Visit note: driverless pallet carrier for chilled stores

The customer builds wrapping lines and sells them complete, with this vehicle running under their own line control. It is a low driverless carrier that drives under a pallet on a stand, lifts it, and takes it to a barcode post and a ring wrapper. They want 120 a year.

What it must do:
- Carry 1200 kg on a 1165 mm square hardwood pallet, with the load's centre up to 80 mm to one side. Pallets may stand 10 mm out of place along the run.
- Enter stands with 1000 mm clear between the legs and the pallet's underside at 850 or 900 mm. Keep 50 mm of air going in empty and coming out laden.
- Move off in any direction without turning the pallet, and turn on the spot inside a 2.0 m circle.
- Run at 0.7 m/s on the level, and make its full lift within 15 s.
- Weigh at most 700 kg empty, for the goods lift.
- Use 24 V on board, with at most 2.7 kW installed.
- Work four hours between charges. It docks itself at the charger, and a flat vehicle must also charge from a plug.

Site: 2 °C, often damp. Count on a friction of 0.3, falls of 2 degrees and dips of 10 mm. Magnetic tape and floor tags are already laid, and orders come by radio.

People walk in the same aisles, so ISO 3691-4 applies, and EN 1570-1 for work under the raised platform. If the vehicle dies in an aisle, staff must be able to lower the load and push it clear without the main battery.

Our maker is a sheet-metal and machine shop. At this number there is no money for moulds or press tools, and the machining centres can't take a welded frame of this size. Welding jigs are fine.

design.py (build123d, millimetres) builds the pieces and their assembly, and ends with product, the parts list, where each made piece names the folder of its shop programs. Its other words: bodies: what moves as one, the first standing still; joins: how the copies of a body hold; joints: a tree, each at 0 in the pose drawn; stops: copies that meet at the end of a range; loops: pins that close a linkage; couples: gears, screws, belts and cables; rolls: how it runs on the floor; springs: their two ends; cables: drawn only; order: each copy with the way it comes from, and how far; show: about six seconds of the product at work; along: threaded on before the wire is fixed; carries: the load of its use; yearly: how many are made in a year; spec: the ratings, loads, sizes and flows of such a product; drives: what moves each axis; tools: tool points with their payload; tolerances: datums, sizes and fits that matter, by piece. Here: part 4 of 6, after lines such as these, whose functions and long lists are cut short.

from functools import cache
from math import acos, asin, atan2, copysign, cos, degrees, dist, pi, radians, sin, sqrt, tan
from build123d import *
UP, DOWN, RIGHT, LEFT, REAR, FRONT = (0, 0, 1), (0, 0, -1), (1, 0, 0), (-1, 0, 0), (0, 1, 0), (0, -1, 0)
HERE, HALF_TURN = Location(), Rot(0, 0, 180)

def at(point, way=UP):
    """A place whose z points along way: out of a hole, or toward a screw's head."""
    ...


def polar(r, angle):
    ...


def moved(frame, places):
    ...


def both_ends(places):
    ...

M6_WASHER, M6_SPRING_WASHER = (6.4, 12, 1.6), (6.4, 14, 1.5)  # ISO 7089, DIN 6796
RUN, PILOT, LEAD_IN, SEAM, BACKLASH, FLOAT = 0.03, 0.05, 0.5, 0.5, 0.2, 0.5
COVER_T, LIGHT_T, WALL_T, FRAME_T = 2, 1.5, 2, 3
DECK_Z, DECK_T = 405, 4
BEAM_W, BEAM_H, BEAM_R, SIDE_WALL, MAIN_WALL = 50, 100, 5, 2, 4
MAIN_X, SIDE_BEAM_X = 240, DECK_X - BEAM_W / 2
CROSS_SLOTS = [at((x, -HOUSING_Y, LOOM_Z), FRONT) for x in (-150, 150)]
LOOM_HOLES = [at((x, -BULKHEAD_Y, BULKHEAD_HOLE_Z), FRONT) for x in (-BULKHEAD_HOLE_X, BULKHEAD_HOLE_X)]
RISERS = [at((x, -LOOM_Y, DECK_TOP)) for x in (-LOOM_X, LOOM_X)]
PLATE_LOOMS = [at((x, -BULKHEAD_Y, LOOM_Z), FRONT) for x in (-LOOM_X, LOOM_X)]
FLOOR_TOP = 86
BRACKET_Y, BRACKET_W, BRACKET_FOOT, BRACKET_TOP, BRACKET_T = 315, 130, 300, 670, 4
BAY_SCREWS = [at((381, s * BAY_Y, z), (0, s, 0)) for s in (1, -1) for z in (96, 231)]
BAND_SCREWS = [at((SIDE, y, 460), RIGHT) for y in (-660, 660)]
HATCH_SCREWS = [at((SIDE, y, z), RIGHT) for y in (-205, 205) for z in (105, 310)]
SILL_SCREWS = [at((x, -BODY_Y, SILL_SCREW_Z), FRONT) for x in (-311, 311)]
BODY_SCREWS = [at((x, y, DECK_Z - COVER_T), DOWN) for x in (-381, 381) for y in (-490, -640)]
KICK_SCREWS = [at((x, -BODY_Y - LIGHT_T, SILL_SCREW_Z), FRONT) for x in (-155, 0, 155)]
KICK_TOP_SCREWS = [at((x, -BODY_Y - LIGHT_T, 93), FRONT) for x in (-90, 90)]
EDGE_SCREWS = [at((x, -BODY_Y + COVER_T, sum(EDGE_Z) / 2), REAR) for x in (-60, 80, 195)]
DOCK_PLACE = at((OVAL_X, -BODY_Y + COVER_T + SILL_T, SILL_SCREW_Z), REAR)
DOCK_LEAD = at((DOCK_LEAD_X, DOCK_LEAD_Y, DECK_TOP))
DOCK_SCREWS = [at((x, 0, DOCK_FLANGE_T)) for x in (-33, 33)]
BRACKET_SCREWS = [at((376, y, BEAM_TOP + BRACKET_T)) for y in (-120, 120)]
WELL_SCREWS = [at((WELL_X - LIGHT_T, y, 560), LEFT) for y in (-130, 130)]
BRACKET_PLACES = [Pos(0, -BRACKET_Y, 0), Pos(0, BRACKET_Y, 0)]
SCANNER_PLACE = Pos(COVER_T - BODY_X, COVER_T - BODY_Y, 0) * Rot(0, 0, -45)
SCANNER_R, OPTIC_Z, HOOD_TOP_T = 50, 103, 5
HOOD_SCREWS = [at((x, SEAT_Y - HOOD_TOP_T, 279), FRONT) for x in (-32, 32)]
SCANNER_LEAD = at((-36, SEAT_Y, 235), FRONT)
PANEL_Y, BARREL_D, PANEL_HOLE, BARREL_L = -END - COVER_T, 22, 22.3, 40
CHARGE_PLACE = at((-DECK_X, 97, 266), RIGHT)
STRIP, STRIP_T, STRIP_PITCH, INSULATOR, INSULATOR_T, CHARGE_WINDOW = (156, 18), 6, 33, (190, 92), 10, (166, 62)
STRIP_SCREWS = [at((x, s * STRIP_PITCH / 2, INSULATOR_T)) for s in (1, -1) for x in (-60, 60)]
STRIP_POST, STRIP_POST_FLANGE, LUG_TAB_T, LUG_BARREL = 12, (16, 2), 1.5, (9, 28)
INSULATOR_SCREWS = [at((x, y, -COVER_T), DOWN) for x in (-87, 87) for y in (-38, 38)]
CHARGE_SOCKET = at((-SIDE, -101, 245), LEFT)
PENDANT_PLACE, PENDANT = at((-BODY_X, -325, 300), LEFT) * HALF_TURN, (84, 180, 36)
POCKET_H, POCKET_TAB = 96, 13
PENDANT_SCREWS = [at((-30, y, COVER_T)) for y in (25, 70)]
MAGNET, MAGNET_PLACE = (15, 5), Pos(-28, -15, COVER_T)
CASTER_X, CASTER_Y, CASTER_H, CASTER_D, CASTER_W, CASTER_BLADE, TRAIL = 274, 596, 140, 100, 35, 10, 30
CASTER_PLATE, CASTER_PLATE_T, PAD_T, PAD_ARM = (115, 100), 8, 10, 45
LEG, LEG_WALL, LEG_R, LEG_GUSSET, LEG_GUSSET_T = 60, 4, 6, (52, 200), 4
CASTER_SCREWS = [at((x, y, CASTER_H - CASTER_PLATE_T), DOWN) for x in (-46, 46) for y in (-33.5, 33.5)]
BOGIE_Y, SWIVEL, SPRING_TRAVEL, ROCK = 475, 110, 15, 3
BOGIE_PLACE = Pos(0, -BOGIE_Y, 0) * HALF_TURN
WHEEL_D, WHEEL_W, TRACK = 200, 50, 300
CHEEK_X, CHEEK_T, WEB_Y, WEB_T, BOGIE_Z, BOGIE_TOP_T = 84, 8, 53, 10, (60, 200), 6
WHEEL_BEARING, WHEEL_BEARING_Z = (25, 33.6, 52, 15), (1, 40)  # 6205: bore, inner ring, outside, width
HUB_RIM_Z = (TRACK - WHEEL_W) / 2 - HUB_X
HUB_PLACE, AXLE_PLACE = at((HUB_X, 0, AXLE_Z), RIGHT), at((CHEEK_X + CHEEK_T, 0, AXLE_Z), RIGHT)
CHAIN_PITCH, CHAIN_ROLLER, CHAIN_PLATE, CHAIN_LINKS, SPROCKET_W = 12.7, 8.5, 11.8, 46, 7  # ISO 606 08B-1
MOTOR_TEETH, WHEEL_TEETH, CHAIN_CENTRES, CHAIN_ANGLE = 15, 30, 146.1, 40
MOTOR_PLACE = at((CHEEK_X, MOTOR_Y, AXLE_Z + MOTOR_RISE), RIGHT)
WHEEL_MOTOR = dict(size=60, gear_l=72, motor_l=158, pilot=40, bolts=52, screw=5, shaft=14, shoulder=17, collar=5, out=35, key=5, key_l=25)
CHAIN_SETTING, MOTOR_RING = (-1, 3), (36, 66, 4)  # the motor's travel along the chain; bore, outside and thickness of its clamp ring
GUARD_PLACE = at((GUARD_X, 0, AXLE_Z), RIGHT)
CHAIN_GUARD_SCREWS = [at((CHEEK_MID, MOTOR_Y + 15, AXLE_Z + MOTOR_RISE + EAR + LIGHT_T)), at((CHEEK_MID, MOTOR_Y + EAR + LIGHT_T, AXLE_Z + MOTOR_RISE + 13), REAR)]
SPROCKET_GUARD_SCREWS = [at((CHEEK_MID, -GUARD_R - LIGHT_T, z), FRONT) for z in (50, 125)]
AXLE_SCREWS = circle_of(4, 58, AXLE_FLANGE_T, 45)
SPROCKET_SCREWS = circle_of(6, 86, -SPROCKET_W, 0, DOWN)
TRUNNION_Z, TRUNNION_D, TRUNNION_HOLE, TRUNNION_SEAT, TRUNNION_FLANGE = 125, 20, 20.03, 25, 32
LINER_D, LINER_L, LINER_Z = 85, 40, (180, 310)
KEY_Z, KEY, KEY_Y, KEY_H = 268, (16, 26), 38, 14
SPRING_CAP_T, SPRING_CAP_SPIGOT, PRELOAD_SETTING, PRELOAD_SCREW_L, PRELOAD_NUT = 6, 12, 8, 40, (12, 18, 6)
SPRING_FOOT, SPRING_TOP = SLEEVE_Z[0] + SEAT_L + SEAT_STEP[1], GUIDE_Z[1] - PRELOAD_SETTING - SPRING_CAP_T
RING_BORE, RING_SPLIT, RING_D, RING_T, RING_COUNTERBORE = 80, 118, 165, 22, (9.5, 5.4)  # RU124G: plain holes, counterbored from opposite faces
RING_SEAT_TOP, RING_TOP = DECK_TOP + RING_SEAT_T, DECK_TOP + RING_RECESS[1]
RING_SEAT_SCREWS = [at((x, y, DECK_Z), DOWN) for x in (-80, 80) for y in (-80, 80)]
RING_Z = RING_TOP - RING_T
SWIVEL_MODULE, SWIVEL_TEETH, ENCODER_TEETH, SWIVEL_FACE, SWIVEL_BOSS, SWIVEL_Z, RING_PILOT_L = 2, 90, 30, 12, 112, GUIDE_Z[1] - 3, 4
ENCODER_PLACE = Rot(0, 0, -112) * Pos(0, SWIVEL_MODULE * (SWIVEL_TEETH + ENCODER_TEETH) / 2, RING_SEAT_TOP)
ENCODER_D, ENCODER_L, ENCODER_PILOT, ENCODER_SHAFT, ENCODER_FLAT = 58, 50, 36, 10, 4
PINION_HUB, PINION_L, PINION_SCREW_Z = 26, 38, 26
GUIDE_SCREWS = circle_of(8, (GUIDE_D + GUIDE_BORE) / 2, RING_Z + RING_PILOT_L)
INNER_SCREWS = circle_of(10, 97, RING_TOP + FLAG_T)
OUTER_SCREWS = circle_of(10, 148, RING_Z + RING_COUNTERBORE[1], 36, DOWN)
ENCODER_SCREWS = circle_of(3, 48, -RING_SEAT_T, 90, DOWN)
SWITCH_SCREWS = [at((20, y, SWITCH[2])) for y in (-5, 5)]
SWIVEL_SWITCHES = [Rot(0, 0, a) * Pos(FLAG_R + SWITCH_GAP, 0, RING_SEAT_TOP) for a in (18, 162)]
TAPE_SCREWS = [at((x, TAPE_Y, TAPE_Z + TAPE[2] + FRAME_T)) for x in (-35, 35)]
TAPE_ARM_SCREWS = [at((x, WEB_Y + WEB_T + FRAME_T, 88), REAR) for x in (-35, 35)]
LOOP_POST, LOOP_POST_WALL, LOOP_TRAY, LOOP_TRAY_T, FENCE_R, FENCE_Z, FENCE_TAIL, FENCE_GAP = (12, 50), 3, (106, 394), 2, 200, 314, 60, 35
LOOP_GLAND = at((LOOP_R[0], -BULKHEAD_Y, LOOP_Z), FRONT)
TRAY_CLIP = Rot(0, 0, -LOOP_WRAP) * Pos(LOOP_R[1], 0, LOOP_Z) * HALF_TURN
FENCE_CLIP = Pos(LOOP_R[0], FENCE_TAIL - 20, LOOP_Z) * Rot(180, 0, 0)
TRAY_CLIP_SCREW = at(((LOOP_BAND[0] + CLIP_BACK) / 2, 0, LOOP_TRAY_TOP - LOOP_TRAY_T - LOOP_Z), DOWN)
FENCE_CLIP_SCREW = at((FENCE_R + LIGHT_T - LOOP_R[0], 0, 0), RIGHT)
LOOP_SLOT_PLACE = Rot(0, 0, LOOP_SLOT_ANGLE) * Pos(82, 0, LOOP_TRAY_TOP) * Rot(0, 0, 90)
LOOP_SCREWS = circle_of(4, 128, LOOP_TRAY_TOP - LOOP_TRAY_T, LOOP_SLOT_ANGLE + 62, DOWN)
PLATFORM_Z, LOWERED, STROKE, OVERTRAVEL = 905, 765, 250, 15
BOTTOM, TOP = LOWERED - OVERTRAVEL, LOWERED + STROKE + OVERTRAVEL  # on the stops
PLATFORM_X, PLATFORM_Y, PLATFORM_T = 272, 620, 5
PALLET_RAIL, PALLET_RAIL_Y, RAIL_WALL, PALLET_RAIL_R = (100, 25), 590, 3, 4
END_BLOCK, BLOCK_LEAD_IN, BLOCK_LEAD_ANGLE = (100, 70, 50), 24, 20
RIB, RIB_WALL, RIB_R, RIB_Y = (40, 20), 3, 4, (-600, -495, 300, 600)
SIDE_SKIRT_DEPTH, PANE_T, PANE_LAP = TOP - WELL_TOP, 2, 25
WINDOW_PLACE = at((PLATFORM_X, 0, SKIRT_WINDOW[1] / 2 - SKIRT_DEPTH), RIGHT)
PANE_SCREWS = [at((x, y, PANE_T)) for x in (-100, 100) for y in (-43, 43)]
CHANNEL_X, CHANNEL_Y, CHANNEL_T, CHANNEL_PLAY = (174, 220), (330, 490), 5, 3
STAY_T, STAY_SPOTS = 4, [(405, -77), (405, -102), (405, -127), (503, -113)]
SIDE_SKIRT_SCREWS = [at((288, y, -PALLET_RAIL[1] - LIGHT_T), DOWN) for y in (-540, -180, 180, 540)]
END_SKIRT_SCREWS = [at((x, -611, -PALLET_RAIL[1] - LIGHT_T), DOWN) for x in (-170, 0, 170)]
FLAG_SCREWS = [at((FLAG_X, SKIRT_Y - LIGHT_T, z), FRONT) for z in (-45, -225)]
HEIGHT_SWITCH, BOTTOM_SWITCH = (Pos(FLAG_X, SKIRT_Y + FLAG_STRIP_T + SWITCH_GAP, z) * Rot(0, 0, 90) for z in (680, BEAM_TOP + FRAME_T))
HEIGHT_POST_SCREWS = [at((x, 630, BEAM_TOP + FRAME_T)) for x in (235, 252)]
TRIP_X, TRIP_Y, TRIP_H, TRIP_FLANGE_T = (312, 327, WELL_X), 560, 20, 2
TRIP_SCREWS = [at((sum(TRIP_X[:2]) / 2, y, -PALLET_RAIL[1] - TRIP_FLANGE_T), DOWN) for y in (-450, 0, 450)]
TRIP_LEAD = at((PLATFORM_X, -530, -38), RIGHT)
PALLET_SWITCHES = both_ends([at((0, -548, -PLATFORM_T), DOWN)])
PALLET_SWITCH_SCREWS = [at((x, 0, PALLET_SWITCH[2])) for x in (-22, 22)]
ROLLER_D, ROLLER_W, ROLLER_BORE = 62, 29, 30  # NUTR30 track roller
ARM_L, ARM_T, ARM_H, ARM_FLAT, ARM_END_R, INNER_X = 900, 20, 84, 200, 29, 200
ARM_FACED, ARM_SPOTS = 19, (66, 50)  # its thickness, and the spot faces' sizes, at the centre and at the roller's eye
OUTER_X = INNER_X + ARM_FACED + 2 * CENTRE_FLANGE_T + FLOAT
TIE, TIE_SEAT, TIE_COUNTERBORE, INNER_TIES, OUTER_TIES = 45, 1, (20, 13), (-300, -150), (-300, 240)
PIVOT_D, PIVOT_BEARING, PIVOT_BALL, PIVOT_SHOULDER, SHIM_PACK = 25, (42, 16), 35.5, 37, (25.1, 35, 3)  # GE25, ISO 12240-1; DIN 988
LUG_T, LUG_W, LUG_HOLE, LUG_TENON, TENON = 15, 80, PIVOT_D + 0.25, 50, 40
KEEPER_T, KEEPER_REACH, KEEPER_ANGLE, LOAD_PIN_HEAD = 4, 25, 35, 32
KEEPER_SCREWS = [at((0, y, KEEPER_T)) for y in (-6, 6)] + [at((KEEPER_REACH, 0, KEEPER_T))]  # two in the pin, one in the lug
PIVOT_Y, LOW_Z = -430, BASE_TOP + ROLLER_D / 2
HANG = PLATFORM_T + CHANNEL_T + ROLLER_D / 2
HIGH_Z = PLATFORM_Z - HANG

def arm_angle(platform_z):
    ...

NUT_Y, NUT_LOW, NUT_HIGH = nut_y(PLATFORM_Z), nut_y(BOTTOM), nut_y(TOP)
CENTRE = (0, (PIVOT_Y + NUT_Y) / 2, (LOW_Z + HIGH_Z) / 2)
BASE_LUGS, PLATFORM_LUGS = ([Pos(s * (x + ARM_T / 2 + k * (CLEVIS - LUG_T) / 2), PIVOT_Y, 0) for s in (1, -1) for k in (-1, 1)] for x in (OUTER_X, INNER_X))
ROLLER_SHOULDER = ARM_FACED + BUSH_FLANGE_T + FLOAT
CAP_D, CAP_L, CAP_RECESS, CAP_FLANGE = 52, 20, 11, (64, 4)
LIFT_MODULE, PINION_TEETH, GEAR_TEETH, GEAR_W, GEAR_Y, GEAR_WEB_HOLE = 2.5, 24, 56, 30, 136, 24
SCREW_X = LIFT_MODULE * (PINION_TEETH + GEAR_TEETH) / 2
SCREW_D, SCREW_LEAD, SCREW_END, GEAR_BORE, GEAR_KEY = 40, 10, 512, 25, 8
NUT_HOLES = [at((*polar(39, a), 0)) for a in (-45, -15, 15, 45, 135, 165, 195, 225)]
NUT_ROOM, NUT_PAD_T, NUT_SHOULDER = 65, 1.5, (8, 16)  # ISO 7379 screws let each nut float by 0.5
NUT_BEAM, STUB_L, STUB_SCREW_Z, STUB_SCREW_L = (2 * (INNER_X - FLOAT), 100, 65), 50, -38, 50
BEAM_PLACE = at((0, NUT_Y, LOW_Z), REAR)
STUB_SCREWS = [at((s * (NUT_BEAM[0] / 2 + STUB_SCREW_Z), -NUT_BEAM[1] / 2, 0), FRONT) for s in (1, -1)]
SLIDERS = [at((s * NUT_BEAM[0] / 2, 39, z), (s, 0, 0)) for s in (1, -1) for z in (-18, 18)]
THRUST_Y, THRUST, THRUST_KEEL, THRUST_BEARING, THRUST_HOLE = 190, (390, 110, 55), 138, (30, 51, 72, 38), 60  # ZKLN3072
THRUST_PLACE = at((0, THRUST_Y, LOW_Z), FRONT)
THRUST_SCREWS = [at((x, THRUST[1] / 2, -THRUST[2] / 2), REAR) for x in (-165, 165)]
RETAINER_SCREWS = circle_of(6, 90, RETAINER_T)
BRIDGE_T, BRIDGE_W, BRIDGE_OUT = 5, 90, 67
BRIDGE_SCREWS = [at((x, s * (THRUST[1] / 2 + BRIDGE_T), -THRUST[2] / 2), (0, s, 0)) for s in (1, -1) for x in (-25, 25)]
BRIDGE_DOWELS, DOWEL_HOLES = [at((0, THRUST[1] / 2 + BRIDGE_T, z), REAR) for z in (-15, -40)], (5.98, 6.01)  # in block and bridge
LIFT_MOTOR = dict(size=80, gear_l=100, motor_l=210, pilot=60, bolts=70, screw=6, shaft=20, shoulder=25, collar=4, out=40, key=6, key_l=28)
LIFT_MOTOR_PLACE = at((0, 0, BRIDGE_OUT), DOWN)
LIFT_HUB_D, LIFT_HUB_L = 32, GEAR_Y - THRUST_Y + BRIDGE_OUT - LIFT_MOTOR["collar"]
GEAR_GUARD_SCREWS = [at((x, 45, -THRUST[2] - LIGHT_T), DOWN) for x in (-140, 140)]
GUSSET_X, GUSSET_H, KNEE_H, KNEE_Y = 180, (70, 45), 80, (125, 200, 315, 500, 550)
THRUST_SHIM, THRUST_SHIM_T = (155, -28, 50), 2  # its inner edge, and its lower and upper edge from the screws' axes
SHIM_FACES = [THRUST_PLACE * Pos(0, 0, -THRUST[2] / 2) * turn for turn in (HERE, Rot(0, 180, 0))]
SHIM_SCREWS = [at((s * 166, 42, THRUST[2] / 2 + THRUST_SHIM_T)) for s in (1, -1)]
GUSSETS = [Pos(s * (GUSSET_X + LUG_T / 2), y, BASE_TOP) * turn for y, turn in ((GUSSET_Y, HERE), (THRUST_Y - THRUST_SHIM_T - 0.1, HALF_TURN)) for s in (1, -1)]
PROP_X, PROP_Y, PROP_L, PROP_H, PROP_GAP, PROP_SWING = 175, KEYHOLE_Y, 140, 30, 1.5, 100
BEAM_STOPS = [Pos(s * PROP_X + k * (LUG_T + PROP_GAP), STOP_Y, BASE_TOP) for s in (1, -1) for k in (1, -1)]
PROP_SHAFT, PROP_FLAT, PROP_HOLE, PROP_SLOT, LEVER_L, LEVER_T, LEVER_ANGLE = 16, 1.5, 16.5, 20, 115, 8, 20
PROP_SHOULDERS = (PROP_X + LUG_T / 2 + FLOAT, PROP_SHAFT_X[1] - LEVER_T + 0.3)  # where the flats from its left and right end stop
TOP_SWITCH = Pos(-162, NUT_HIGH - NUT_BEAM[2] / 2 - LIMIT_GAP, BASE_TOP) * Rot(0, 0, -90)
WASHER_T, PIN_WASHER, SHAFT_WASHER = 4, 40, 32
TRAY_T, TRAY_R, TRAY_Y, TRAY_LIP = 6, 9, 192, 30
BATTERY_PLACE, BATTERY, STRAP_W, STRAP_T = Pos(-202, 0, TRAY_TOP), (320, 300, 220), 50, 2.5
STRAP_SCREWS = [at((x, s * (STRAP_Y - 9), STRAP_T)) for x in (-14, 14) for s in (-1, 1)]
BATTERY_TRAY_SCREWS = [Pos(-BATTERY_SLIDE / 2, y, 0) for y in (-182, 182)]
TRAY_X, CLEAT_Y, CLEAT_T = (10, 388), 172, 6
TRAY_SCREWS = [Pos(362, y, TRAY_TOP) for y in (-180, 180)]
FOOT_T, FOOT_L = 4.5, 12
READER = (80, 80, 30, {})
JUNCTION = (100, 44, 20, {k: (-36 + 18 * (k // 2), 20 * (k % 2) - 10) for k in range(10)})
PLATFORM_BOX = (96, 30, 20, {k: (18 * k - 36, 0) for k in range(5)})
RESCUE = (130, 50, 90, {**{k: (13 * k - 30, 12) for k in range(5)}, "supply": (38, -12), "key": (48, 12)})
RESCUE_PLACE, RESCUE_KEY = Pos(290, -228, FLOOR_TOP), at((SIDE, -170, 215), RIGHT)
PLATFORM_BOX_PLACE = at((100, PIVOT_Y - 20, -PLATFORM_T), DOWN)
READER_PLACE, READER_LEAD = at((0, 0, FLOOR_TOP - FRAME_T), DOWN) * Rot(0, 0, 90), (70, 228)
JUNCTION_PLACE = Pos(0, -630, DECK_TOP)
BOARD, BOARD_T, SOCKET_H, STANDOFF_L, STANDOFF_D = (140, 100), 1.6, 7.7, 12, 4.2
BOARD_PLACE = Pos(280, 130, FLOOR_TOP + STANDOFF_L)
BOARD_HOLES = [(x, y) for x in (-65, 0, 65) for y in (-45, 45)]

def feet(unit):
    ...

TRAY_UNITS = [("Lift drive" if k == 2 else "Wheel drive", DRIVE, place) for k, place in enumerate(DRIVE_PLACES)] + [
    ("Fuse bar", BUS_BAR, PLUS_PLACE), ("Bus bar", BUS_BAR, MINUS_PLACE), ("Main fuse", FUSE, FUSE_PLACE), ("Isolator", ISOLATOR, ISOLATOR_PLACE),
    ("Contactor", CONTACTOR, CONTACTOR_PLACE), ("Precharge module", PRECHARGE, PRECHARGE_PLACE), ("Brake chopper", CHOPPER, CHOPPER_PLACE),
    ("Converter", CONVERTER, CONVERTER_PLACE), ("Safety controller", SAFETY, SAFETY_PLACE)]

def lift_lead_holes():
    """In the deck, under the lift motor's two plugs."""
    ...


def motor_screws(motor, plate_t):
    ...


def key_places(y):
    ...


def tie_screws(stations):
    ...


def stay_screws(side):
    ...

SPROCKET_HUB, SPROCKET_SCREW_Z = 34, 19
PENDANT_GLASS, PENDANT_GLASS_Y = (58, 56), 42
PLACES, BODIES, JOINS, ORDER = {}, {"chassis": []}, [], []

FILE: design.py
JOINTS, STOPS, COUPLES, DRIVES, SPRINGS, TYRES = [], [], [], [], [], []


def point(place, x=0, y=0, z=0):
    return [round(v, 3) + 0 for v in (place * Pos(x, y, z)).position]


def heading(place, way=UP):
    return [round(v, 5) + 0 for v in (place * Pos(*way)).position - place.position]


def join(how, names, *others):
    JOINS.extend([name, other, how] for name in names for other in others)


def joint(name, kind, on, place, way=UP, moves=None, **more):
    JOINTS.append({"name": name, "type": kind, "on": on, "moves": moves or name, "at": point(place), "axis": heading(place, way), **more})


class Group:
    """A sub-assembly that is built aside. Places and ways are given in its frame."""

    def __init__(self, name, frame=HERE, body="chassis"):
        self.name, self.frame, self.body, self.steps = name, frame, body, [] if name else ORDER

    def copy(self, piece, place, body=None):
        PLACES.setdefault(piece, []).append(self.frame * place)
        name = f"{piece}-{len(PLACES[piece])}"
        BODIES.setdefault(body or self.body, []).append(name)
        return name

    def put(self, piece, places=(HERE,), way=None, travel=60, body=None, path=None):
        """Each copy comes from way, or else along its own z; path leads from its place outward."""
        if path:
            return self.unit([(piece, place, body) for place in places], path=path)
        names, ways = [], {}
        for place in places:
            names.append(self.copy(piece, place, body))
            ways.setdefault(tuple(heading(self.frame, way) if way else heading(self.frame * place)), []).append(names[-1])
        self.steps += [{"put": put, "from": list(w), "travel": travel} for w, put in ways.items()]
        return names

    def move(self, way, travel, path):
        return {"path": [heading(self.frame, step) for step in path]} if path else {"from": heading(self.frame, way), "travel": travel}

    def unit(self, parts, way=None, travel=60, path=None):
        """The parts of one bought unit, as (piece, place, body)."""
        names = [self.copy(*part) for part in parts]
        self.steps.append({"put": names, **self.move(way, travel, path)})
        return names

    def screws(self, kind, d, length, places, body=None, path=None):
        """Every screw into metal goes in with medium threadlocker, which isn't drawn"""
        return self.put(f"{kind} screw M{d}x{length}", places, None, length + 10, body, path)

    def take(self, group, way=None, travel=100, path=None):
        ORDER.append({"group": group.name, "steps": group.steps})
        self.steps.append({"put": ["@" + group.name], **self.move(way, travel, path)})

    def clinch_nuts(self, sheet, d, screws, grip):
        """Pressed into the far side of a sheet, grip below the screws' heads, before it is welded or coated."""
        join("press", self.put(f"Clinch nut M{d}", [screw * at((0, 0, -grip), DOWN) for screw in screws], travel=10), sheet)

    def rivet_nuts(self, tube, d, screws, under):
        join("crimp", self.put(f"Rivet nut M{d}", [screw * Pos(0, 0, -under) for screw in screws], travel=20), tube)

    def panel_device(self, piece, place, grip=COVER_T):
        self.put(piece, [place], travel=BARREL_L + 10)
        self.put("Panel nut", [place * at((0, 0, -grip), DOWN)], travel=BARREL_L)

    def footed(self, piece, unit, places, length=10, path=None):
        self.put(piece, places, travel=40, path=path)
        self.screws("Button", 4, length, [place * foot for place in places for foot in feet(unit)], path=path)


robot = Group("")
ENDS = {"front": HERE, "rear": HALF_TURN}
SIDES = {"right": 1, "left": -1}


def across(side, x, y, z, outward=True):
    """A place on an axis that runs across the robot."""
    return at((side * x, y, z), (side if outward else -side, 0, 0))


def out_and_up(x):
    return [(x, 0, 0), (0, 0, 400)]


def weld_lift_base(beams):
    foot = Group("lift base")
    base, = foot.put("Lift base")
    lugs = foot.put("Base lug", [place * at((0, 0, LOW_Z), RIGHT) for place in BASE_LUGS], UP)
    gussets, stops = foot.put("Gusset", GUSSETS), foot.put("Beam stop", BEAM_STOPS)
    join("weld", lugs + gussets + stops, base)
    for beam, turn in zip(beams, both_ends([HERE])):
        join("weld", robot.put("Base knee", [Pos(0, y, 0) * turn for y in KNEE_Y], UP, 110), beam, base)
    robot.take(foot, UP)
    join("weld", beams, base)
    return base, gussets[0], stops[0]


def weld_legs(frame, deck):
    robot.frame, pads = frame, []
    for s in SIDES.values():
        corner = Pos(s * CASTER_X, -CASTER_Y, 0)
        leg, = robot.put("Caster leg", [corner * Pos(0, 0, (DECK_Z + CASTER_H + PAD_T) / 2)], DOWN)
        under_wall = s * (MAIN_X + BEAM_W / 2 - MAIN_WALL - CASTER_X)
        braces = [corner * Pos(s * LEG / 2, 0, DECK_Z) * Rot(0, 0, 90 - 90 * s), corner * Pos(under_wall, LEG / 2, DECK_Z) * Rot(0, 0, 90)]
        join("weld", robot.put("Leg gusset", braces, DOWN), leg, deck)
        pads += robot.put("Caster pad", [corner * Pos(0, 0, CASTER_H + PAD_T / 2) * Rot(0, 90 - 90 * s, 0)], DOWN)
        join("weld", [leg], deck, pads[-1])
    join("weld", robot.put("Sill bar", way=FRONT), *pads)
    robot.frame = HERE


def weld_chassis():
    deck, = robot.put("Deck")
    main = robot.put("Main beam", both_ends([HERE]), travel=110)
    crosses = robot.put("Cross plate", both_ends([HERE]), travel=110)
    ribs = robot.put("Deck rib", both_ends(moved(BOGIE_PLACE, both_ends([HERE]))), travel=110) + robot.put("Loom plate", both_ends([HERE]), travel=110)
    beams = robot.put("Side beam", both_ends([HERE]), travel=110)
    join("weld", main + crosses + ribs + beams + robot.put("End sill", both_ends([HERE])), deck)
    join("weld", crosses + ribs, *main)
    join("weld", crosses, *beams)
    for beam, rail in zip(beams, robot.put("Side rail", both_ends([HERE]))):
        join("weld", [rail], beam)
    walls = []
    for end, frame in ENDS.items():
        sheet = Group(f"{end} bulkhead", frame)
        walls += sheet.put("Bulkhead")
        sheet.clinch_nuts(walls[-1], 4, [screw for screw in both_ends(BAY_SCREWS + HATCH_SCREWS) if screw.position.Y < 0], COVER_T + WALL_T)
        robot.take(sheet, DOWN)
    join("weld", walls + robot.put("Loop fence", both_ends([BOGIE_PLACE * HALF_TURN]), DOWN, 400), deck)
    sheet = Group("bay floor")
    floor, = sheet.put("Bay floor")
    sheet.clinch_nuts(floor, 6, TRAY_SCREWS + moved(BATTERY_PLACE, BATTERY_TRAY_SCREWS), TRAY_T + FRAME_T)
    sheet.clinch_nuts(floor, 4, moved(READER_PLACE, feet(READER)) + moved(RESCUE_PLACE, feet(RESCUE)), FOOT_T + FRAME_T)
    join("weld", sheet.put("Tray cleat", [Pos(0, s * CLEAT_Y, 0) for s in (1, -1)]), floor)
    robot.take(sheet, DOWN, 130)
    join("weld", [floor], *walls)
    for frame in ENDS.values():
        weld_legs(frame, deck)
    lift_base = weld_lift_base(main)
    for beam, turn in zip(beams, both_ends([HERE])):
        robot.rivet_nuts(beam, 4, moved(turn, BAND_SCREWS), COVER_T)
        robot.rivet_nuts(beam, 6, [turn * bracket * screw for bracket in BRACKET_PLACES for screw in BRACKET_SCREWS], BRACKET_T)
    robot.rivet_nuts(main[0], 4, HEIGHT_POST_SCREWS, FRAME_T)
    return lift_base


def fit_cable_ways(frame):
    robot.frame = frame
    robot.put("Docking head", [DOCK_PLACE], travel=30)
    robot.screws("Button", 3, 8, moved(DOCK_PLACE, DOCK_SCREWS))
    robot.footed("Junction box", JUNCTION, [JUNCTION_PLACE])
    robot.put("Deck grommet", [DOCK_LEAD], travel=15)
    robot.put("Riser grommet", RISERS, travel=15)
    robot.put("Loom grommet", LOOM_HOLES + PLATE_LOOMS, travel=15)
    robot.put("Slot grommet", CROSS_SLOTS, travel=15)
    robot.put("Loom gland", [LOOP_GLAND], travel=30)
    robot.put("Gland nut", [LOOP_GLAND * at((0, 0, -WALL_T), DOWN)], path=[(0, 160, 0), (300, 0, 0)])
    robot.frame = HERE


def fit_lower_body(end, frame):
    cover = Group(f"{end} lower body", frame)
    body, = cover.put(f"{end.title()} body")
    cover.clinch_nuts(body, 4, KICK_TOP_SCREWS, LIGHT_T + COVER_T)
    if end == "front":
        cover.clinch_nuts(body, 4, moved(PENDANT_PLACE, PENDANT_SCREWS), 2 * COVER_T)
    sheet = Group(f"{end} scanner seat", frame * SCANNER_PLACE)
    seat, = sheet.put("Scanner seat")
    sheet.clinch_nuts(seat, 5, HOOD_SCREWS, HOOD_TOP_T + FRAME_T)
    cover.take(sheet, heading(SCANNER_PLACE, REAR), 80)
    join("weld", [seat], body)
    cover.put("Lead grommet", [SCANNER_PLACE * SCANNER_LEAD], travel=15)
    cover.put("Kick plate", way=FRONT)
    cover.screws("Button", 4, 6, KICK_TOP_SCREWS)
    cover.put("Contact edge", way=FRONT)
    cover.screws("Button", 4, 10, EDGE_SCREWS)
    robot.frame = frame
    robot.take(cover, FRONT, 480)
    robot.screws("Button", 4, 6, SILL_SCREWS)
    robot.screws("Button", 4, 8, KICK_SCREWS)
    robot.screws("Button", 5, 10, BODY_SCREWS)
    robot.frame = HERE


def fit_caster(end, side, place):
    """With their trail and crowned twin wheels, the laden casters swivel within the drive wheels' grip. Two alone bear the laden vehicle: 667 kg each, of 800."""
    fork = f"{end} {side} caster"
    axles = {f"{fork} {hand} wheel": place * across(s, (CASTER_BLADE + CASTER_W) / 2 + 0.2, TRAIL, CASTER_D / 2) for hand, s in SIDES.items()}
    names = robot.unit([("Caster plate", place), ("Caster fork", place, fork), *(("Caster wheel", axle, wheel) for wheel, axle in axles.items())], DOWN, 130)
    for screw in CASTER_SCREWS:
        robot.screws("Hex", 10, 20, [place * screw], path=[(0, 0, -22), (copysign(15, screw.position.X), 0, 0), (0, 0, -140)])
    joint(fork, "hinge", "chassis", place * Pos(0, 0, CASTER_H - 12))
    for (wheel, axle), tyre in zip(axles.items(), names[2:]):
        joint(wheel, "hinge", fork, Location(point(axle)), RIGHT)
        TYRES.append([wheel, tyre])


def bearing(group, name, place, inner_body, outer_body, way):
    return group.unit([(f"{name} inner ring", place, inner_body), (f"{name} outer ring", place, outer_body)], heading(place, way), 40)


def fit_wheel(bogie, name, turn):
    """One wheel of a bogie, with its gearmotor and chain."""
    wheel, shaft = f"{name} wheel", f"{name} motor"
    hub_place, motor_place, out = turn * HUB_PLACE, turn * MOTOR_PLACE, heading(turn, RIGHT)
    motor = bogie.unit([("Wheel gearmotor", motor_place), ("Wheel gearmotor shaft", motor_place, shaft)], heading(turn, LEFT), 240)
    ring = motor_place * Pos(0, 0, CHEEK_T)
    bogie.put("Motor ring", [ring])
    bogie.screws("Hex", 5, 20, moved(ring, motor_screws(WHEEL_MOTOR, MOTOR_RING[2])))  # a spanner reaches them behind the sprocket
    small, = bogie.put("Motor sprocket", [motor_place], body=shaft)
    bogie.screws("Set", 5, 10, [motor_place * at((0, WHEEL_MOTOR["shaft"] / 2 + 10, SPROCKET_SCREW_Z), REAR)], shaft)
    bogie.put("Stub axle", [turn * AXLE_PLACE])
    bogie.screws("Cap", 6, 16, moved(turn * AXLE_PLACE, AXLE_SCREWS))
    hub = Group(wheel, bogie.frame * hub_place, wheel)
    rim, = hub.put("Wheel hub")
    band, tyre = hub.unit([("Tyre band", Pos(0, 0, HUB_RIM_Z)), ("Tyre", Pos(0, 0, HUB_RIM_Z))], DOWN, 80)
    join("press", [band], rim)
    join("press", bearing(hub, "Wheel bearing", Pos(0, 0, WHEEL_BEARING_Z[0]), bogie.body, wheel, DOWN)[1:], rim)
    hub.put("Bearing spacer", [Pos(0, 0, WHEEL_BEARING_Z[0] + WHEEL_BEARING[3])], body=bogie.body)
    join("press", bearing(hub, "Wheel bearing", Pos(0, 0, WHEEL_BEARING_Z[1]), bogie.body, wheel, UP)[1:], rim)
    large, = hub.put("Wheel sprocket", way=DOWN)
    hub.screws("Cap", 6, 20, SPROCKET_SCREWS)
    bogie.take(hub, out, 80)
    end = hub_place * Pos(0, 0, WHEEL_BEARING_Z[1] + WHEEL_BEARING[3])
    bogie.put("Shaft washer", [end])
    bogie.screws("Button", 8, 20, [end * Pos(0, 0, WASHER_T)])
    chain = bogie.copy("Chain", hub_place * Pos(0, 0, -SPROCKET_W / 2) * Rot(0, 0, CHAIN_ANGLE))
    bogie.steps.append({"put": [chain], "in_place": "opened"})
    for piece, way, screws in (("Chain guard", (0, *polar(1, CHAIN_ANGLE)), CHAIN_GUARD_SCREWS), ("Sprocket guard", FRONT, SPROCKET_GUARD_SCREWS)):
        bogie.put(piece, [turn * GUARD_PLACE], heading(turn, way), 200)
        bogie.screws("Button", 4, 8, moved(turn, screws))
    for body, place in ((wheel, hub_place * Pos(0, 0, HUB_RIM_Z + WHEEL_W / 2)), (shaft, motor_place)):
        joint(body, "hinge", bogie.body, Location(point(bogie.frame * place)), RIGHT)
    COUPLES.append({"follows": shaft, "drive": wheel, "between": [small, large], "belt": chain})
    # 1.27 N m x 20 x 2 at 91%; 3000 rpm / 40
    DRIVES.append({"joint": wheel, "by": motor, "rated": 46, "peak": 120, "speed": 450, "brake": True})
    TYRES.append([wheel, tyre])

def fit_bogie(end, frame):
    swivel, spring, rock, sensor = (f"{end} {what}" for what in ("swivel", "spring", "rock", "swivel encoder"))
    place, pair = frame * BOGIE_PLACE, both_ends([HERE])
    robot.frame = place
    head = Group(f"{end} ring seat", place)
    stop, = head.put("Ring seat")
    head.unit([("Swivel encoder", ENCODER_PLACE), ("Swivel encoder shaft", ENCODER_PLACE, sensor)], UP)
    head.screws("Cap", 4, 20, moved(ENCODER_PLACE, ENCODER_SCREWS))
    fit_switches(head, "Proximity switch", SWIVEL_SWITCHES)
    pinion_place = ENCODER_PLACE * Pos(0, 0, SWIVEL_Z - RING_SEAT_TOP) * Rot(0, 0, -90)
    pinion, = head.put("Encoder pinion", [pinion_place], DOWN, body=sensor)
    head.screws("Set", 4, 8, [pinion_place * at((ENCODER_FLAT + 8, 0, PINION_SCREW_Z), RIGHT)], sensor)
    head.unit([("Slewing inner ring", HERE, swivel), ("Slewing outer ring", HERE, "chassis")], DOWN)
    head.screws("Cap", 5, 25, OUTER_SCREWS)
    robot.take(head, path=[(0, 0, 70), (0, -85, 0), (0, 0, 300)])
    robot.screws("Cap", 8, 16, RING_SEAT_SCREWS)
    robot.put("Loop clip", [HALF_TURN * FENCE_CLIP], DOWN, 400)
    robot.screws("Button", 5, 10, [HALF_TURN * FENCE_CLIP * FENCE_CLIP_SCREW], path=[(-12, 0, 0), (0, 0, -400)])

    bogie = Group(f"{end} bogie", place, rock)
    top, = bogie.put("Bogie top")
    webs = bogie.put("Bogie web", pair, DOWN)
    cheeks = [bogie.put("Bogie cheek", [turn], heading(turn, RIGHT))[0] for turn in pair]
    join("weld", cheeks, top, *webs)
    join("weld", webs, top)
    for web, turn in zip(webs, pair):
        join("press", bogie.put("Trunnion bush", [turn * at((0, WEB_Y, TRUNNION_Z), FRONT)], travel=20), web)
    for turn in pair:
        bogie.put("Tape arm", [turn], heading(turn, REAR))
        bogie.screws("Cap", 5, 12, moved(turn, TAPE_ARM_SCREWS))
        bogie.put("Tape sensor", [turn], DOWN)
        bogie.screws("Button", 4, 10, moved(turn, TAPE_SCREWS))
    column = Group(f"{end} sleeve", place, spring)
    sleeve, = column.put("Slide sleeve")
    for z, way, travel in zip(LINER_Z, (DOWN, UP), (130, 50)):
        join("press", column.put("Sleeve liner", [Pos(0, 0, z)], way, travel), sleeve)
    column.put("Spring seat", way=DOWN, travel=80)
    bogie.take(column, UP, 150)
    bogie.put("Trunnion pin", [at((0, 0, TRUNNION_Z), REAR)], travel=140, body=spring)
    bogie.screws("Set", 8, 12, [at((0, 0, TRUNNION_Z - TRUNNION_D / 2 - 12), DOWN)], spring)
    coil, = bogie.put("Bogie spring", [Pos(0, 0, SPRING_FOOT)], travel=220, body=spring)
    bogie.put("Guide tube", travel=210, body=swivel)
    keys = bogie.put("Guide key", key_places(KEY_Y), travel=30, body=swivel)
    bogie.screws("Cap", 6, 20, key_places(KEY_Y + KEY_H), swivel)
    for turn in pair:
        fit_wheel(bogie, f"{end} {'right' if point(place * turn, 1)[0] > 0 else 'left'}", turn)
    bogie.put("Spring cap", [Pos(0, 0, SPRING_TOP)], body=swivel)
    crown = Group(f"{end} loop tray", place * HALF_TURN, swivel)
    crown.put("Loop tray")
    crown.put("Loop grommet", [LOOP_SLOT_PLACE], travel=15)
    crown.put("Loop clip", [TRAY_CLIP])
    crown.screws("Button", 5, 10, [TRAY_CLIP * TRAY_CLIP_SCREW])
    crown.put("Loop post", [screw * Pos(0, 0, -LOOP_TRAY_T - LOOP_POST[1]) for screw in LOOP_SCREWS], UP)
    gear, = crown.put("Swivel gear", [HALF_TURN])
    crown.screws("Cap", 5, 60, LOOP_SCREWS)
    bogie.take(crown, UP)
    bogie.screws("Cap", 5, 30, GUIDE_SCREWS, swivel)
    bogie.screws("Set", 12, PRELOAD_SCREW_L, [Pos(0, 0, SPRING_TOP + SPRING_CAP_T + PRELOAD_SCREW_L)], swivel)
    bogie.put("Preload nut", [Pos(0, 0, RING_Z + RING_PILOT_L)], body=swivel)
    robot.take(bogie, DOWN, 430)
    flag, = robot.put("Swivel flag", travel=150, body=swivel)
    robot.screws("Cap", 5, 60, INNER_SCREWS, swivel)
    robot.frame = HERE

    joint(swivel, "hinge", "chassis", place * Pos(0, 0, RING_Z + RING_T / 2), range=[-SWIVEL, SWIVEL])
    # Spring and rock let the wheels follow dips and bumps in the floor
    joint(spring, "slide", swivel, place * Pos(0, 0, KEY_Z), range=[-SPRING_TRAVEL, SPRING_TRAVEL])
    joint(rock, "hinge", spring, place * Pos(0, 0, TRUNNION_Z), REAR, range=[-ROCK, ROCK])
    joint(sensor, "hinge", "chassis", place * ENCODER_PLACE)
    for s in (1, -1):
        STOPS.extend([{"joint": swivel, "at": s * SWIVEL, "between": [flag, stop]}, {"joint": spring, "at": s * SPRING_TRAVEL, "between": [sleeve, keys[0]]},
                      {"joint": rock, "at": s * ROCK, "between": [top, sleeve]}])
    COUPLES.append({"follows": sensor, "drive": swivel, "ratio": -SWIVEL_TEETH / ENCODER_TEETH, "between": [pinion, gear]})
    SPRINGS.append({"copy": coil, "from": [spring, point(place, z=SPRING_FOOT)], "to": [swivel, point(place, z=SPRING_TOP)]})


def fit_switches(group, piece, places, way=None):
    group.put(piece, places, way, 30)
    group.screws("Cap", 3, 20, [switch * screw for switch in places for screw in SWITCH_SCREWS])


def end_washer(place, body, path=None):
    robot.put("Pin washer", [place], travel=20, body=body, path=path)
    robot.screws("Button", 10, 20, [place * Pos(0, 0, WASHER_T)], body)


def fit_screw_drive():
    drive = Group("screw drive")
    beam, = drive.put("Nut beam", [BEAM_PLACE], body="nut beam")
    join("press", drive.put("Beam slider", moved(BEAM_PLACE, SLIDERS), travel=20, body="nut beam"), beam)
    frames, gears = {}, {}
    for side, s in SIDES.items():
        screw, seat = f"{side} screw", at((s * SCREW_X, NUT_Y + NUT_BEAM[2] / 2, LOW_Z), REAR)
        frames[screw] = at((s * SCREW_X, GEAR_Y, LOW_Z), REAR) * Rot(0, 0, 180 / GEAR_TEETH)
        drive.put("Nut pad", [seat], body="nut beam")
        pair = drive.unit([("Ball nut", seat * Pos(0, 0, NUT_PAD_T), "nut beam"), ("Ball screw", frames[screw], screw)], REAR, 320)
        drive.put("Shoulder screw", moved(seat, NUT_HOLES), travel=30, body="nut beam")
        joint(screw, "hinge", "chassis", at((s * SCREW_X, THRUST_Y + THRUST_BEARING[3] / 2, LOW_Z), REAR))
        COUPLES.append({"follows": screw, "drive": "nut beam", "ratio": -360 / SCREW_LEAD, "between": pair[::-1], "unit": True})
    bearer, = drive.put("Thrust block", [THRUST_PLACE], travel=110)
    for face in SHIM_FACES:
        drive.put("Thrust shim", [face * Pos(0, 0, (THRUST[2] + THRUST_SHIM_T) / 2) * Rot(0, turn, 0) for turn in (0, 180)], heading(face), 20)
        drive.screws("Button", 5, 10, moved(face, SHIM_SCREWS))
    for screw, frame in frames.items():
        face = at(point(frame, z=THRUST_Y - GEAR_Y), FRONT)
        drive.unit([("Thrust bearing inner ring", frame * Pos(0, 0, THRUST_Y - GEAR_Y), screw), ("Thrust bearing outer ring", frame * Pos(0, 0, THRUST_Y - GEAR_Y))], FRONT, 80)
        drive.put("Lock nut", [face], body=screw)
        drive.put("Bearing retainer", [face])
        drive.screws("Cap", 8, 30, moved(face, RETAINER_SCREWS))
        drive.put("Gear key", [frame], heading(frame, RIGHT), 15, screw)
        gears[screw], = drive.put("Screw gear", [frame], FRONT, body=screw)
        drive.put("Shaft washer", [frame * at((0, 0, 0), DOWN)], body=screw)
        drive.screws("Button", 8, 20, [frame * at((0, 0, -WASHER_T), DOWN)], screw)
    head = Group("lift motor unit", THRUST_PLACE)
    head.put("Motor bridge")
    motor = head.unit([("Lift gearmotor", LIFT_MOTOR_PLACE), ("Lift gearmotor shaft", LIFT_MOTOR_PLACE, "lift motor")], UP)
    head.screws("Cap", 6, 16, moved(LIFT_MOTOR_PLACE, motor_screws(LIFT_MOTOR, BRIDGE_T)))
    seat = LIFT_MOTOR_PLACE * Pos(0, 0, LIFT_MOTOR["collar"] + LIFT_HUB_L)
    pinion, = head.put("Lift pinion", [seat], travel=110, body="lift motor")
    head.put("Pinion washer", [seat * Pos(0, 0, GEAR_W)], body="lift motor")
    head.screws("Button", 6, 20, [seat * Pos(0, 0, GEAR_W + WASHER_T)], "lift motor")
    drive.take(head, FRONT, 110)
    join("press", drive.put("Dowel", [THRUST_PLACE * hole * Pos(0, 0, -16) for hole in BRIDGE_DOWELS], travel=25), bearer)
    drive.screws("Cap", 8, 20, moved(THRUST_PLACE, BRIDGE_SCREWS))
    robot.take(drive, UP, 130)
    robot.screws("Cap", 12, 100, moved(THRUST_PLACE, THRUST_SCREWS))
    robot.put("Gear guard", travel=160)
    robot.screws("Button", 5, 10, moved(THRUST_PLACE, GEAR_GUARD_SCREWS))
    joint("lift motor", "hinge", "chassis", THRUST_PLACE * LIFT_MOTOR_PLACE)
    COUPLES.append({"follows": "lift motor", "drive": "right screw", "ratio": -GEAR_TEETH / PINION_TEETH, "between": [pinion, gears["right screw"]]})
    # 3.18 N m x 25 x 56 / 24 on 10 mm leads gives 95 kN of thrust, or 16 kN at the platform when the scissor is closed.
    DRIVES.append({"joint": "lift", "by": motor, "rated": 16000, "peak": 32000, "speed": 20, "brake": True})
    return beam


def arm_pair(body, x, slope, piece, stations, flange_out, pinned_to):
    """Two arms, each with its bushes and its fixed pivot's spherical bearing, are screwed to two turned ties with a mandrel through their centres."""
    pair = Group(body, Location(Plane(CENTRE, x_dir=(0, *polar(1, slope)), z_dir=RIGHT)), body)
    pair.put(piece, [Pos(s, 0, 0) for s in stations])
    for side, turn in zip(SIDES, (HERE, Rot(180, 0, 0))):
        place = turn * Pos(0, 0, x + ARM_T / 2)
        eyes = Group(f"{side} of the {body}", pair.frame * place, body)
        arm, = eyes.put("Scissor arm")
        middle, end = (at((k * ARM_L / 2, 0, ARM_FACED * flange_out - ARM_T / 2), UP if flange_out else DOWN) for k in (0, 1))
        fixed = Pos(-ARM_L / 2, 0, 0)
        rings = eyes.unit([("Pivot bearing inner ring", fixed, pinned_to), ("Pivot bearing outer ring", fixed)], UP, 30)
        join("press", eyes.put("Centre bush", [middle], travel=30) + eyes.put("Pivot bush", [end], travel=30) + rings[1:], arm)
        pair.take(eyes, heading(turn), 40)
        pair.screws("Cap", 12, 30, moved(place, tie_screws(stations)))
    return pair


def fit_roller(name, place, body):
    out = heading(place)[0]
    rings = robot.unit([("Track roller inner ring", place, body), ("Track roller", place, name)], path=out_and_up(40 * out))
    end_washer(place * Pos(0, 0, ROLLER_W), body, out_and_up(20 * out))
    joint(name, "hinge", body, Location(point(place, z=ROLLER_W / 2)), RIGHT)
    return rings[1]


def weld_platform():
    top = Group("platform", Pos(0, 0, PLATFORM_Z), "platform")
    plate, = top.put("Platform plate")
    hung = top.put("Platform rib", [Pos(0, y, 0) for y in RIB_Y[1:3]], DOWN) + top.put("End rib", both_ends([HERE]), DOWN)
    lugs = top.put("Platform lug", [place * at((0, 0, -HANG), LEFT) for place in PLATFORM_LUGS], DOWN)
    channels = top.put("Roller channel", moved(Pos(0, sum(CHANNEL_Y) / 2, -HANG), both_ends([HERE])), DOWN)
    join("weld", hung + lugs + channels, plate)
    for s, channel in zip(SIDES.values(), channels):
        join("weld", top.put("Skirt stay", [Pos(s * (PLATFORM_X - LIGHT_T - STAY_T / 2), 0, 0)], DOWN), channel)
    rails = []
    for turn, channel in zip(both_ends([HERE]), channels):
        out = heading(turn, RIGHT)
        rail, = top.put("Pallet rail", [turn], out)
        corner = turn * Pos(PLATFORM_X + PALLET_RAIL[0] / 2, 0, END_BLOCK[2] / 2 - PALLET_RAIL[1])
        blocks = top.put("End block", moved(corner, both_ends([Pos(0, -PALLET_RAIL_Y, 0)])), out)
        join("weld", [plate, channel, *hung[:2], *blocks, *top.put("Rail lip", [turn], out)], rail)
        rails.append(rail)
    for rail, rib, turn in zip(rails, hung[2:], both_ends([HERE])):
        top.rivet_nuts(rail, 4, moved(turn, SIDE_SKIRT_SCREWS), LIGHT_T)
        top.rivet_nuts(rail, 4, moved(turn, TRIP_SCREWS), TRIP_FLANGE_T)
        top.rivet_nuts(rib, 4, moved(turn, END_SKIRT_SCREWS), LIGHT_T)
    top.put("Pallet switch", PALLET_SWITCHES)
    top.screws("Cap", 4, 25, [switch * screw for switch in PALLET_SWITCHES for screw in PALLET_SWITCH_SCREWS])
    top.footed("Platform box", PLATFORM_BOX, [PLATFORM_BOX_PLACE], 8)
    return top


def on_prop_shaft(x):
    """A place on the props' axis, turned as they are when stowed."""
    return Location(Plane((x, PROP_Y, LOW_Z), x_dir=(0, *polar(1, 180 - PROP_SWING)), z_dir=LEFT))


def fit_props(base):
    """Each prop is slid up to the inner side of its fork and set there, so that the two locate their shaft."""
    places = [on_prop_shaft(s * (PROP_X - PROP_GAP + FLOAT)) for s in (1, -1)]
    props = robot.put("Service prop", places, UP, body="props")
    robot.put("Prop shaft", [on_prop_shaft(0)], RIGHT, 620, "props")
    robot.screws("Set", 5, 10, [place * at((0, PROP_SHAFT / 2 - PROP_FLAT + 10, 0), REAR) for place in places], "props")
    joint("props", "hinge", "chassis", Pos(0, PROP_Y, LOW_Z), RIGHT, range=[0, PROP_SWING], after={"lift": LOWERED + STROKE - PLATFORM_Z}, holds_by="hand")
    STOPS.extend({"joint": "props", "at": angle, "between": [props[0], base]} for angle in (0, PROP_SWING))


def fit_pivot(side, s, arm_x, z, angle, body, way, path):
    """Shims fill the fork on each side of the bearing. The pin goes in from inside, with its keeper at that angle; those in the base weigh the load."""
    place = Location(Plane((s * (arm_x - SHIM_PACK[2] - LUG_T), PIVOT_Y, z), x_dir=(0, *polar(1, angle)), z_dir=(-s, 0, 0)))
    robot.put("Shim pack", [across(s, x, PIVOT_Y, z) for x in (arm_x - SHIM_PACK[2], arm_x + ARM_T)], way, 70, body)
    if body == "chassis":
        robot.put("Load pin", [place], path=path)
    else:
        pin = Group(f"{side} {body} pin", place, body)
        pin.put("Pivot pin")
        pin.put("Pin keeper")
        pin.screws("Cap", 5, 12, KEEPER_SCREWS[:2])
        robot.take(pin, path=path)
    robot.screws("Cap", 5, 12, moved(place, KEEPER_SCREWS[2:]), body, path)


def fit_lift(base, gusset, stop):
    robot.put("Riser grommet", lift_lead_holes()[:1], travel=15)
    robot.put("Deck grommet", lift_lead_holes()[1:], travel=15)
    fit_switches(robot, "Safety switch", [TOP_SWITCH])
    fit_props(base)
    beam = fit_screw_drive()
    slope = arm_angle(PLATFORM_Z)
    robot.take(arm_pair("outer arms", OUTER_X, slope, "Outer tie", OUTER_TIES, False, "chassis"), UP, 150)
    robot.take(arm_pair("inner arms", INNER_X, -slope, "Inner tie", INNER_TIES, True, "platform"), (0, *polar(1, 180 - slope)), 950)
    robot.put("Centre shaft", [at(CENTRE, RIGHT)], travel=520, body="outer arms")
    for (side, s), cross_screw in zip(SIDES.items(), STUB_SCREWS):
        cap = across(s, OUTER_X + ARM_FACED + FLOAT, *CENTRE[1:])
        robot.put("Shaft cap", [cap], body="outer arms")
        robot.screws("Cap", 10, 25, [cap * Pos(0, 0, CAP_L - CAP_RECESS)], "outer arms")
        fit_pivot(side, s, OUTER_X, LOW_Z, -KEEPER_ANGLE, "chassis", UP, out_and_up(-70 * s))
        robot.put("Beam pin", [across(s, NUT_BEAM[0] / 2, NUT_Y, LOW_Z) * Rot(0, 0, 90 - 90 * s)], body="nut beam", path=out_and_up(105 * s))
        robot.screws("Cap", 8, STUB_SCREW_L, [BEAM_PLACE * cross_screw], "nut beam")
        roller = fit_roller(f"{side} lower roller", across(s, INNER_X + ROLLER_SHOULDER, NUT_Y, LOW_Z), "nut beam")
        COUPLES.append({"follows": f"{side} lower roller", "drive": "nut beam", "between": [roller, base], "friction": True})
        robot.put("Roller pin", [across(s, OUTER_X + ARM_FACED, NUT_Y, HIGH_Z)], travel=70, body="outer arms")
        fit_roller(f"{side} upper roller", across(s, OUTER_X + ARM_FACED - ROLLER_SHOULDER, NUT_Y, HIGH_Z, False), "outer arms")
    robot.take(weld_platform(), path=[(0, -115, 0), (0, 0, 200)])
    for side, s in SIDES.items():
        fit_pivot(side, s, INNER_X, HIGH_Z, KEEPER_ANGLE, "platform", DOWN, [(-s * 62, 0, 0), (0, 0, -45), (0, -400, 0)])

    joint("lift", "slide", "chassis", Pos(0, 0, PLATFORM_Z), moves="platform", range=[BOTTOM - PLATFORM_Z, TOP - PLATFORM_Z])
    joint("outer arms", "hinge", "chassis", Pos(0, PIVOT_Y, LOW_Z), RIGHT, range=[arm_angle(z) - slope for z in (BOTTOM, TOP)])
    joint("inner arms", "hinge", "outer arms", Pos(*CENTRE), RIGHT, range=[2 * (slope - arm_angle(z)) for z in (TOP, BOTTOM)])
    joint("nut beam", "slide", "chassis", Pos(0, NUT_Y, LOW_Z), REAR, range=[NUT_HIGH - NUT_Y, NUT_LOW - NUT_Y])
    STOPS.extend([{"joint": "lift", "at": TOP - PLATFORM_Z, "between": [beam, gusset]}, {"joint": "lift", "at": BOTTOM - PLATFORM_Z, "between": [beam, stop]}])


def fit_skirts():
    """The side skirts and the well walls' lips shut the scissor in at every height, and trip edges guard the gap that closes under the pallet rails.
    The end skirts rise clear of the housings; the scanners' fields guard those gaps."""
    robot.frame, robot.body = Pos(0, 0, PLATFORM_Z), "platform"
    for (side, s), turn in zip(SIDES.items(), both_ends([HERE])):
        skirt = Group(f"{side} skirt", robot.frame, "platform")
        sheet, = skirt.put(f"{side.title()} skirt")
        skirt.clinch_nuts(sheet, 4, moved(turn * WINDOW_PLACE, PANE_SCREWS), PANE_T + LIGHT_T)
        skirt.put("Skirt pane", [turn * WINDOW_PLACE])
        skirt.screws("Button", 4, 6, moved(turn * WINDOW_PLACE, PANE_SCREWS))
        skirt.put("Skirt grommet", [across(s, *point(TRIP_LEAD))], travel=15)
        robot.take(skirt, FRONT, 1400)
        robot.screws("Button", 4, 6, stay_screws(s))
        robot.put("Trip edge", [turn], DOWN, 40)
        robot.screws("Button", 4, 10, moved(turn, TRIP_SCREWS))
    robot.put("Front skirt", way=FRONT, travel=170)
    rear = Group("rear skirt", robot.frame, "platform")
    rear.put("Rear skirt", [HALF_TURN])
    rear.put("Height flag", way=REAR)
    rear.screws("Button", 4, 6, FLAG_SCREWS)
    robot.take(rear, REAR, 170)
    robot.screws("Button", 4, 10, both_ends(SIDE_SKIRT_SCREWS + END_SKIRT_SCREWS))
    robot.frame, robot.body = HERE, "chassis"
    post = Group("height switch")
    post.put("Height post")
    fit_switches(post, "Safety switch", [BOTTOM_SWITCH, HEIGHT_SWITCH], FRONT)
    robot.take(post, REAR, 150)
    robot.screws("Button", 4, 10, HEIGHT_POST_SCREWS)
    for side, turn in zip(SIDES, both_ends([HERE])):
        well = Group(f"{side} well wall", turn)
        well.put("Well wall")
        well.put("Well bracket", BRACKET_PLACES, RIGHT)
        well.screws("Button", 4, 6, [bracket * screw for bracket in BRACKET_PLACES for screw in WELL_SCREWS])
        robot.take(well, path=[(0, 0, 90), heading(turn, (100, 0, 0))])
        robot.screws("Button", 6, 16, [turn * bracket * screw for bracket in BRACKET_PLACES for screw in BRACKET_SCREWS])
    end = PROP_SHOULDERS[1] + LEVER_T
    robot.put("Prop lever", [on_prop_shaft(end)], body="props", path=[(10, 0, 0), (0, 0, 100), (60, 0, 0)])
    robot.put("Shaft washer", [across(1, end, PROP_Y, LOW_Z)], body="props", path=[(5, 0, 0), (0, 0, 100), (60, 0, 0)])
    robot.screws("Button", 8, 20, [across(1, end + WASHER_T, PROP_Y, LOW_Z)], "props")


def fit_bay():
    robot.footed("Brake release unit", RESCUE, [RESCUE_PLACE], path=[(0, 0, 110), (0, 130, 0), (220, 0, 0)])
    robot.footed("Tag reader", READER, [READER_PLACE])
    robot.put("Lead grommet", [Pos(*READER_LEAD, FLOOR_TOP)], travel=15)
    tray = Group("electrics")
    plate, = tray.put("Electrics tray")
    join("press", tray.put("Standoff", [BOARD_PLACE * Pos(x, y, -STANDOFF_L) for x, y in BOARD_HOLES], DOWN, 20), plate)
    tray.put("Control board", [BOARD_PLACE])
    tray.screws("Button", 3, 6, [BOARD_PLACE * Pos(x, y, BOARD_T) for x, y in BOARD_HOLES])
    for name, unit, place in TRAY_UNITS:
        tray.footed(name, unit, [place])
    robot.take(tray, RIGHT, 430)
    robot.screws("Button", 6, 16, TRAY_SCREWS, path=[(0, 0, 60), (60, 0, 0)])
    pack = Group("battery pack", BATTERY_PLACE)
    pack.put("Battery tray")
    pack.put("Battery")
    strap = Group("battery strap", BATTERY_PLACE)
    band, = strap.put("Battery strap")
    join("glue", strap.put("Battery pad", way=DOWN, travel=240), band)
    pack.take(strap, UP, 240)
    pack.screws("Button", 4, 8, STRAP_SCREWS)
    robot.take(pack, LEFT, 390)
    seats, from_hatch = moved(BATTERY_PLACE, BATTERY_TRAY_SCREWS), [(0, 0, 60), (-80, 0, 0)]
    robot.put("Washer M6", seats, path=from_hatch)
    robot.screws("Button", 6, 16, moved(Pos(0, 0, M6_WASHER[2]), seats), path=from_hatch)
    for turn in both_ends([HERE]):
        robot.put("Side panel", [turn], heading(turn, RIGHT))
        robot.screws("Button", 4, 8, moved(turn, BAY_SCREWS))
        robot.screws("Button", 4, 10, moved(turn, BAND_SCREWS))
    hatch = Group("battery hatch")
    hatch.put("Battery hatch")
    contacts = Group("charging contacts", CHARGE_PLACE)
    contacts.put("Insulator")
    contacts.put("Charging strip", [Pos(0, s * STRIP_PITCH / 2, 0) for s in (1, -1)], DOWN)
    contacts.put("Strip post", STRIP_SCREWS, travel=20)
    for piece, t, posts in (("Washer M6", M6_WASHER[2], STRIP_SCREWS[::2]), ("Cable lug", LUG_TAB_T, STRIP_SCREWS[1::2])):
        seats = moved(Pos(0, 0, STRIP_POST_FLANGE[1]), posts)
        contacts.put(piece, seats, travel=20)
        contacts.put("Spring washer", moved(Pos(0, 0, t), seats), travel=20)
        contacts.screws("Cap", 6, 20, moved(Pos(0, 0, t + M6_SPRING_WASHER[2]), seats))
    hatch.take(contacts, RIGHT)
    hatch.screws("Button", 4, 10, moved(CHARGE_PLACE, INSULATOR_SCREWS))
    hatch.panel_device("Charging socket", CHARGE_SOCKET)
    robot.take(hatch, LEFT)
    hatch = Group("service hatch")
    hatch.put("Service hatch")
    hatch.panel_device("Rescue key", RESCUE_KEY)
    robot.take(hatch, RIGHT)
    robot.screws("Button", 4, 8, both_ends(HATCH_SCREWS))
    holder, = robot.put("Pendant holder", [PENDANT_PLACE])
    robot.screws("Button", 4, 8, moved(PENDANT_PLACE, PENDANT_SCREWS))
    remote = Group("pendant", PENDANT_PLACE)
    pendant, display = remote.unit([("Pendant", HERE), ("Pendant display", Pos(0, PENDANT_GLASS_Y, PENDANT[2]))], UP)
    magnet, = remote.put("Magnet", [MAGNET_PLACE], DOWN, 20)
    join("glue", [display, magnet], pendant)
    robot.take(remote, path=[(0, 0, POCKET_TAB), (0, -110, 0), (-80, 0, 0)])
    join("rests", [pendant], holder)
    join("magnet", [magnet], holder)


BUTTONS = {"front": ("Red button", "Green button", "Blue button", "Key switch", "Amber button", "Blue button"),
           "rear": ("White button", "Blue button", "Red button", "Amber button", "Green button", "Amber button")}
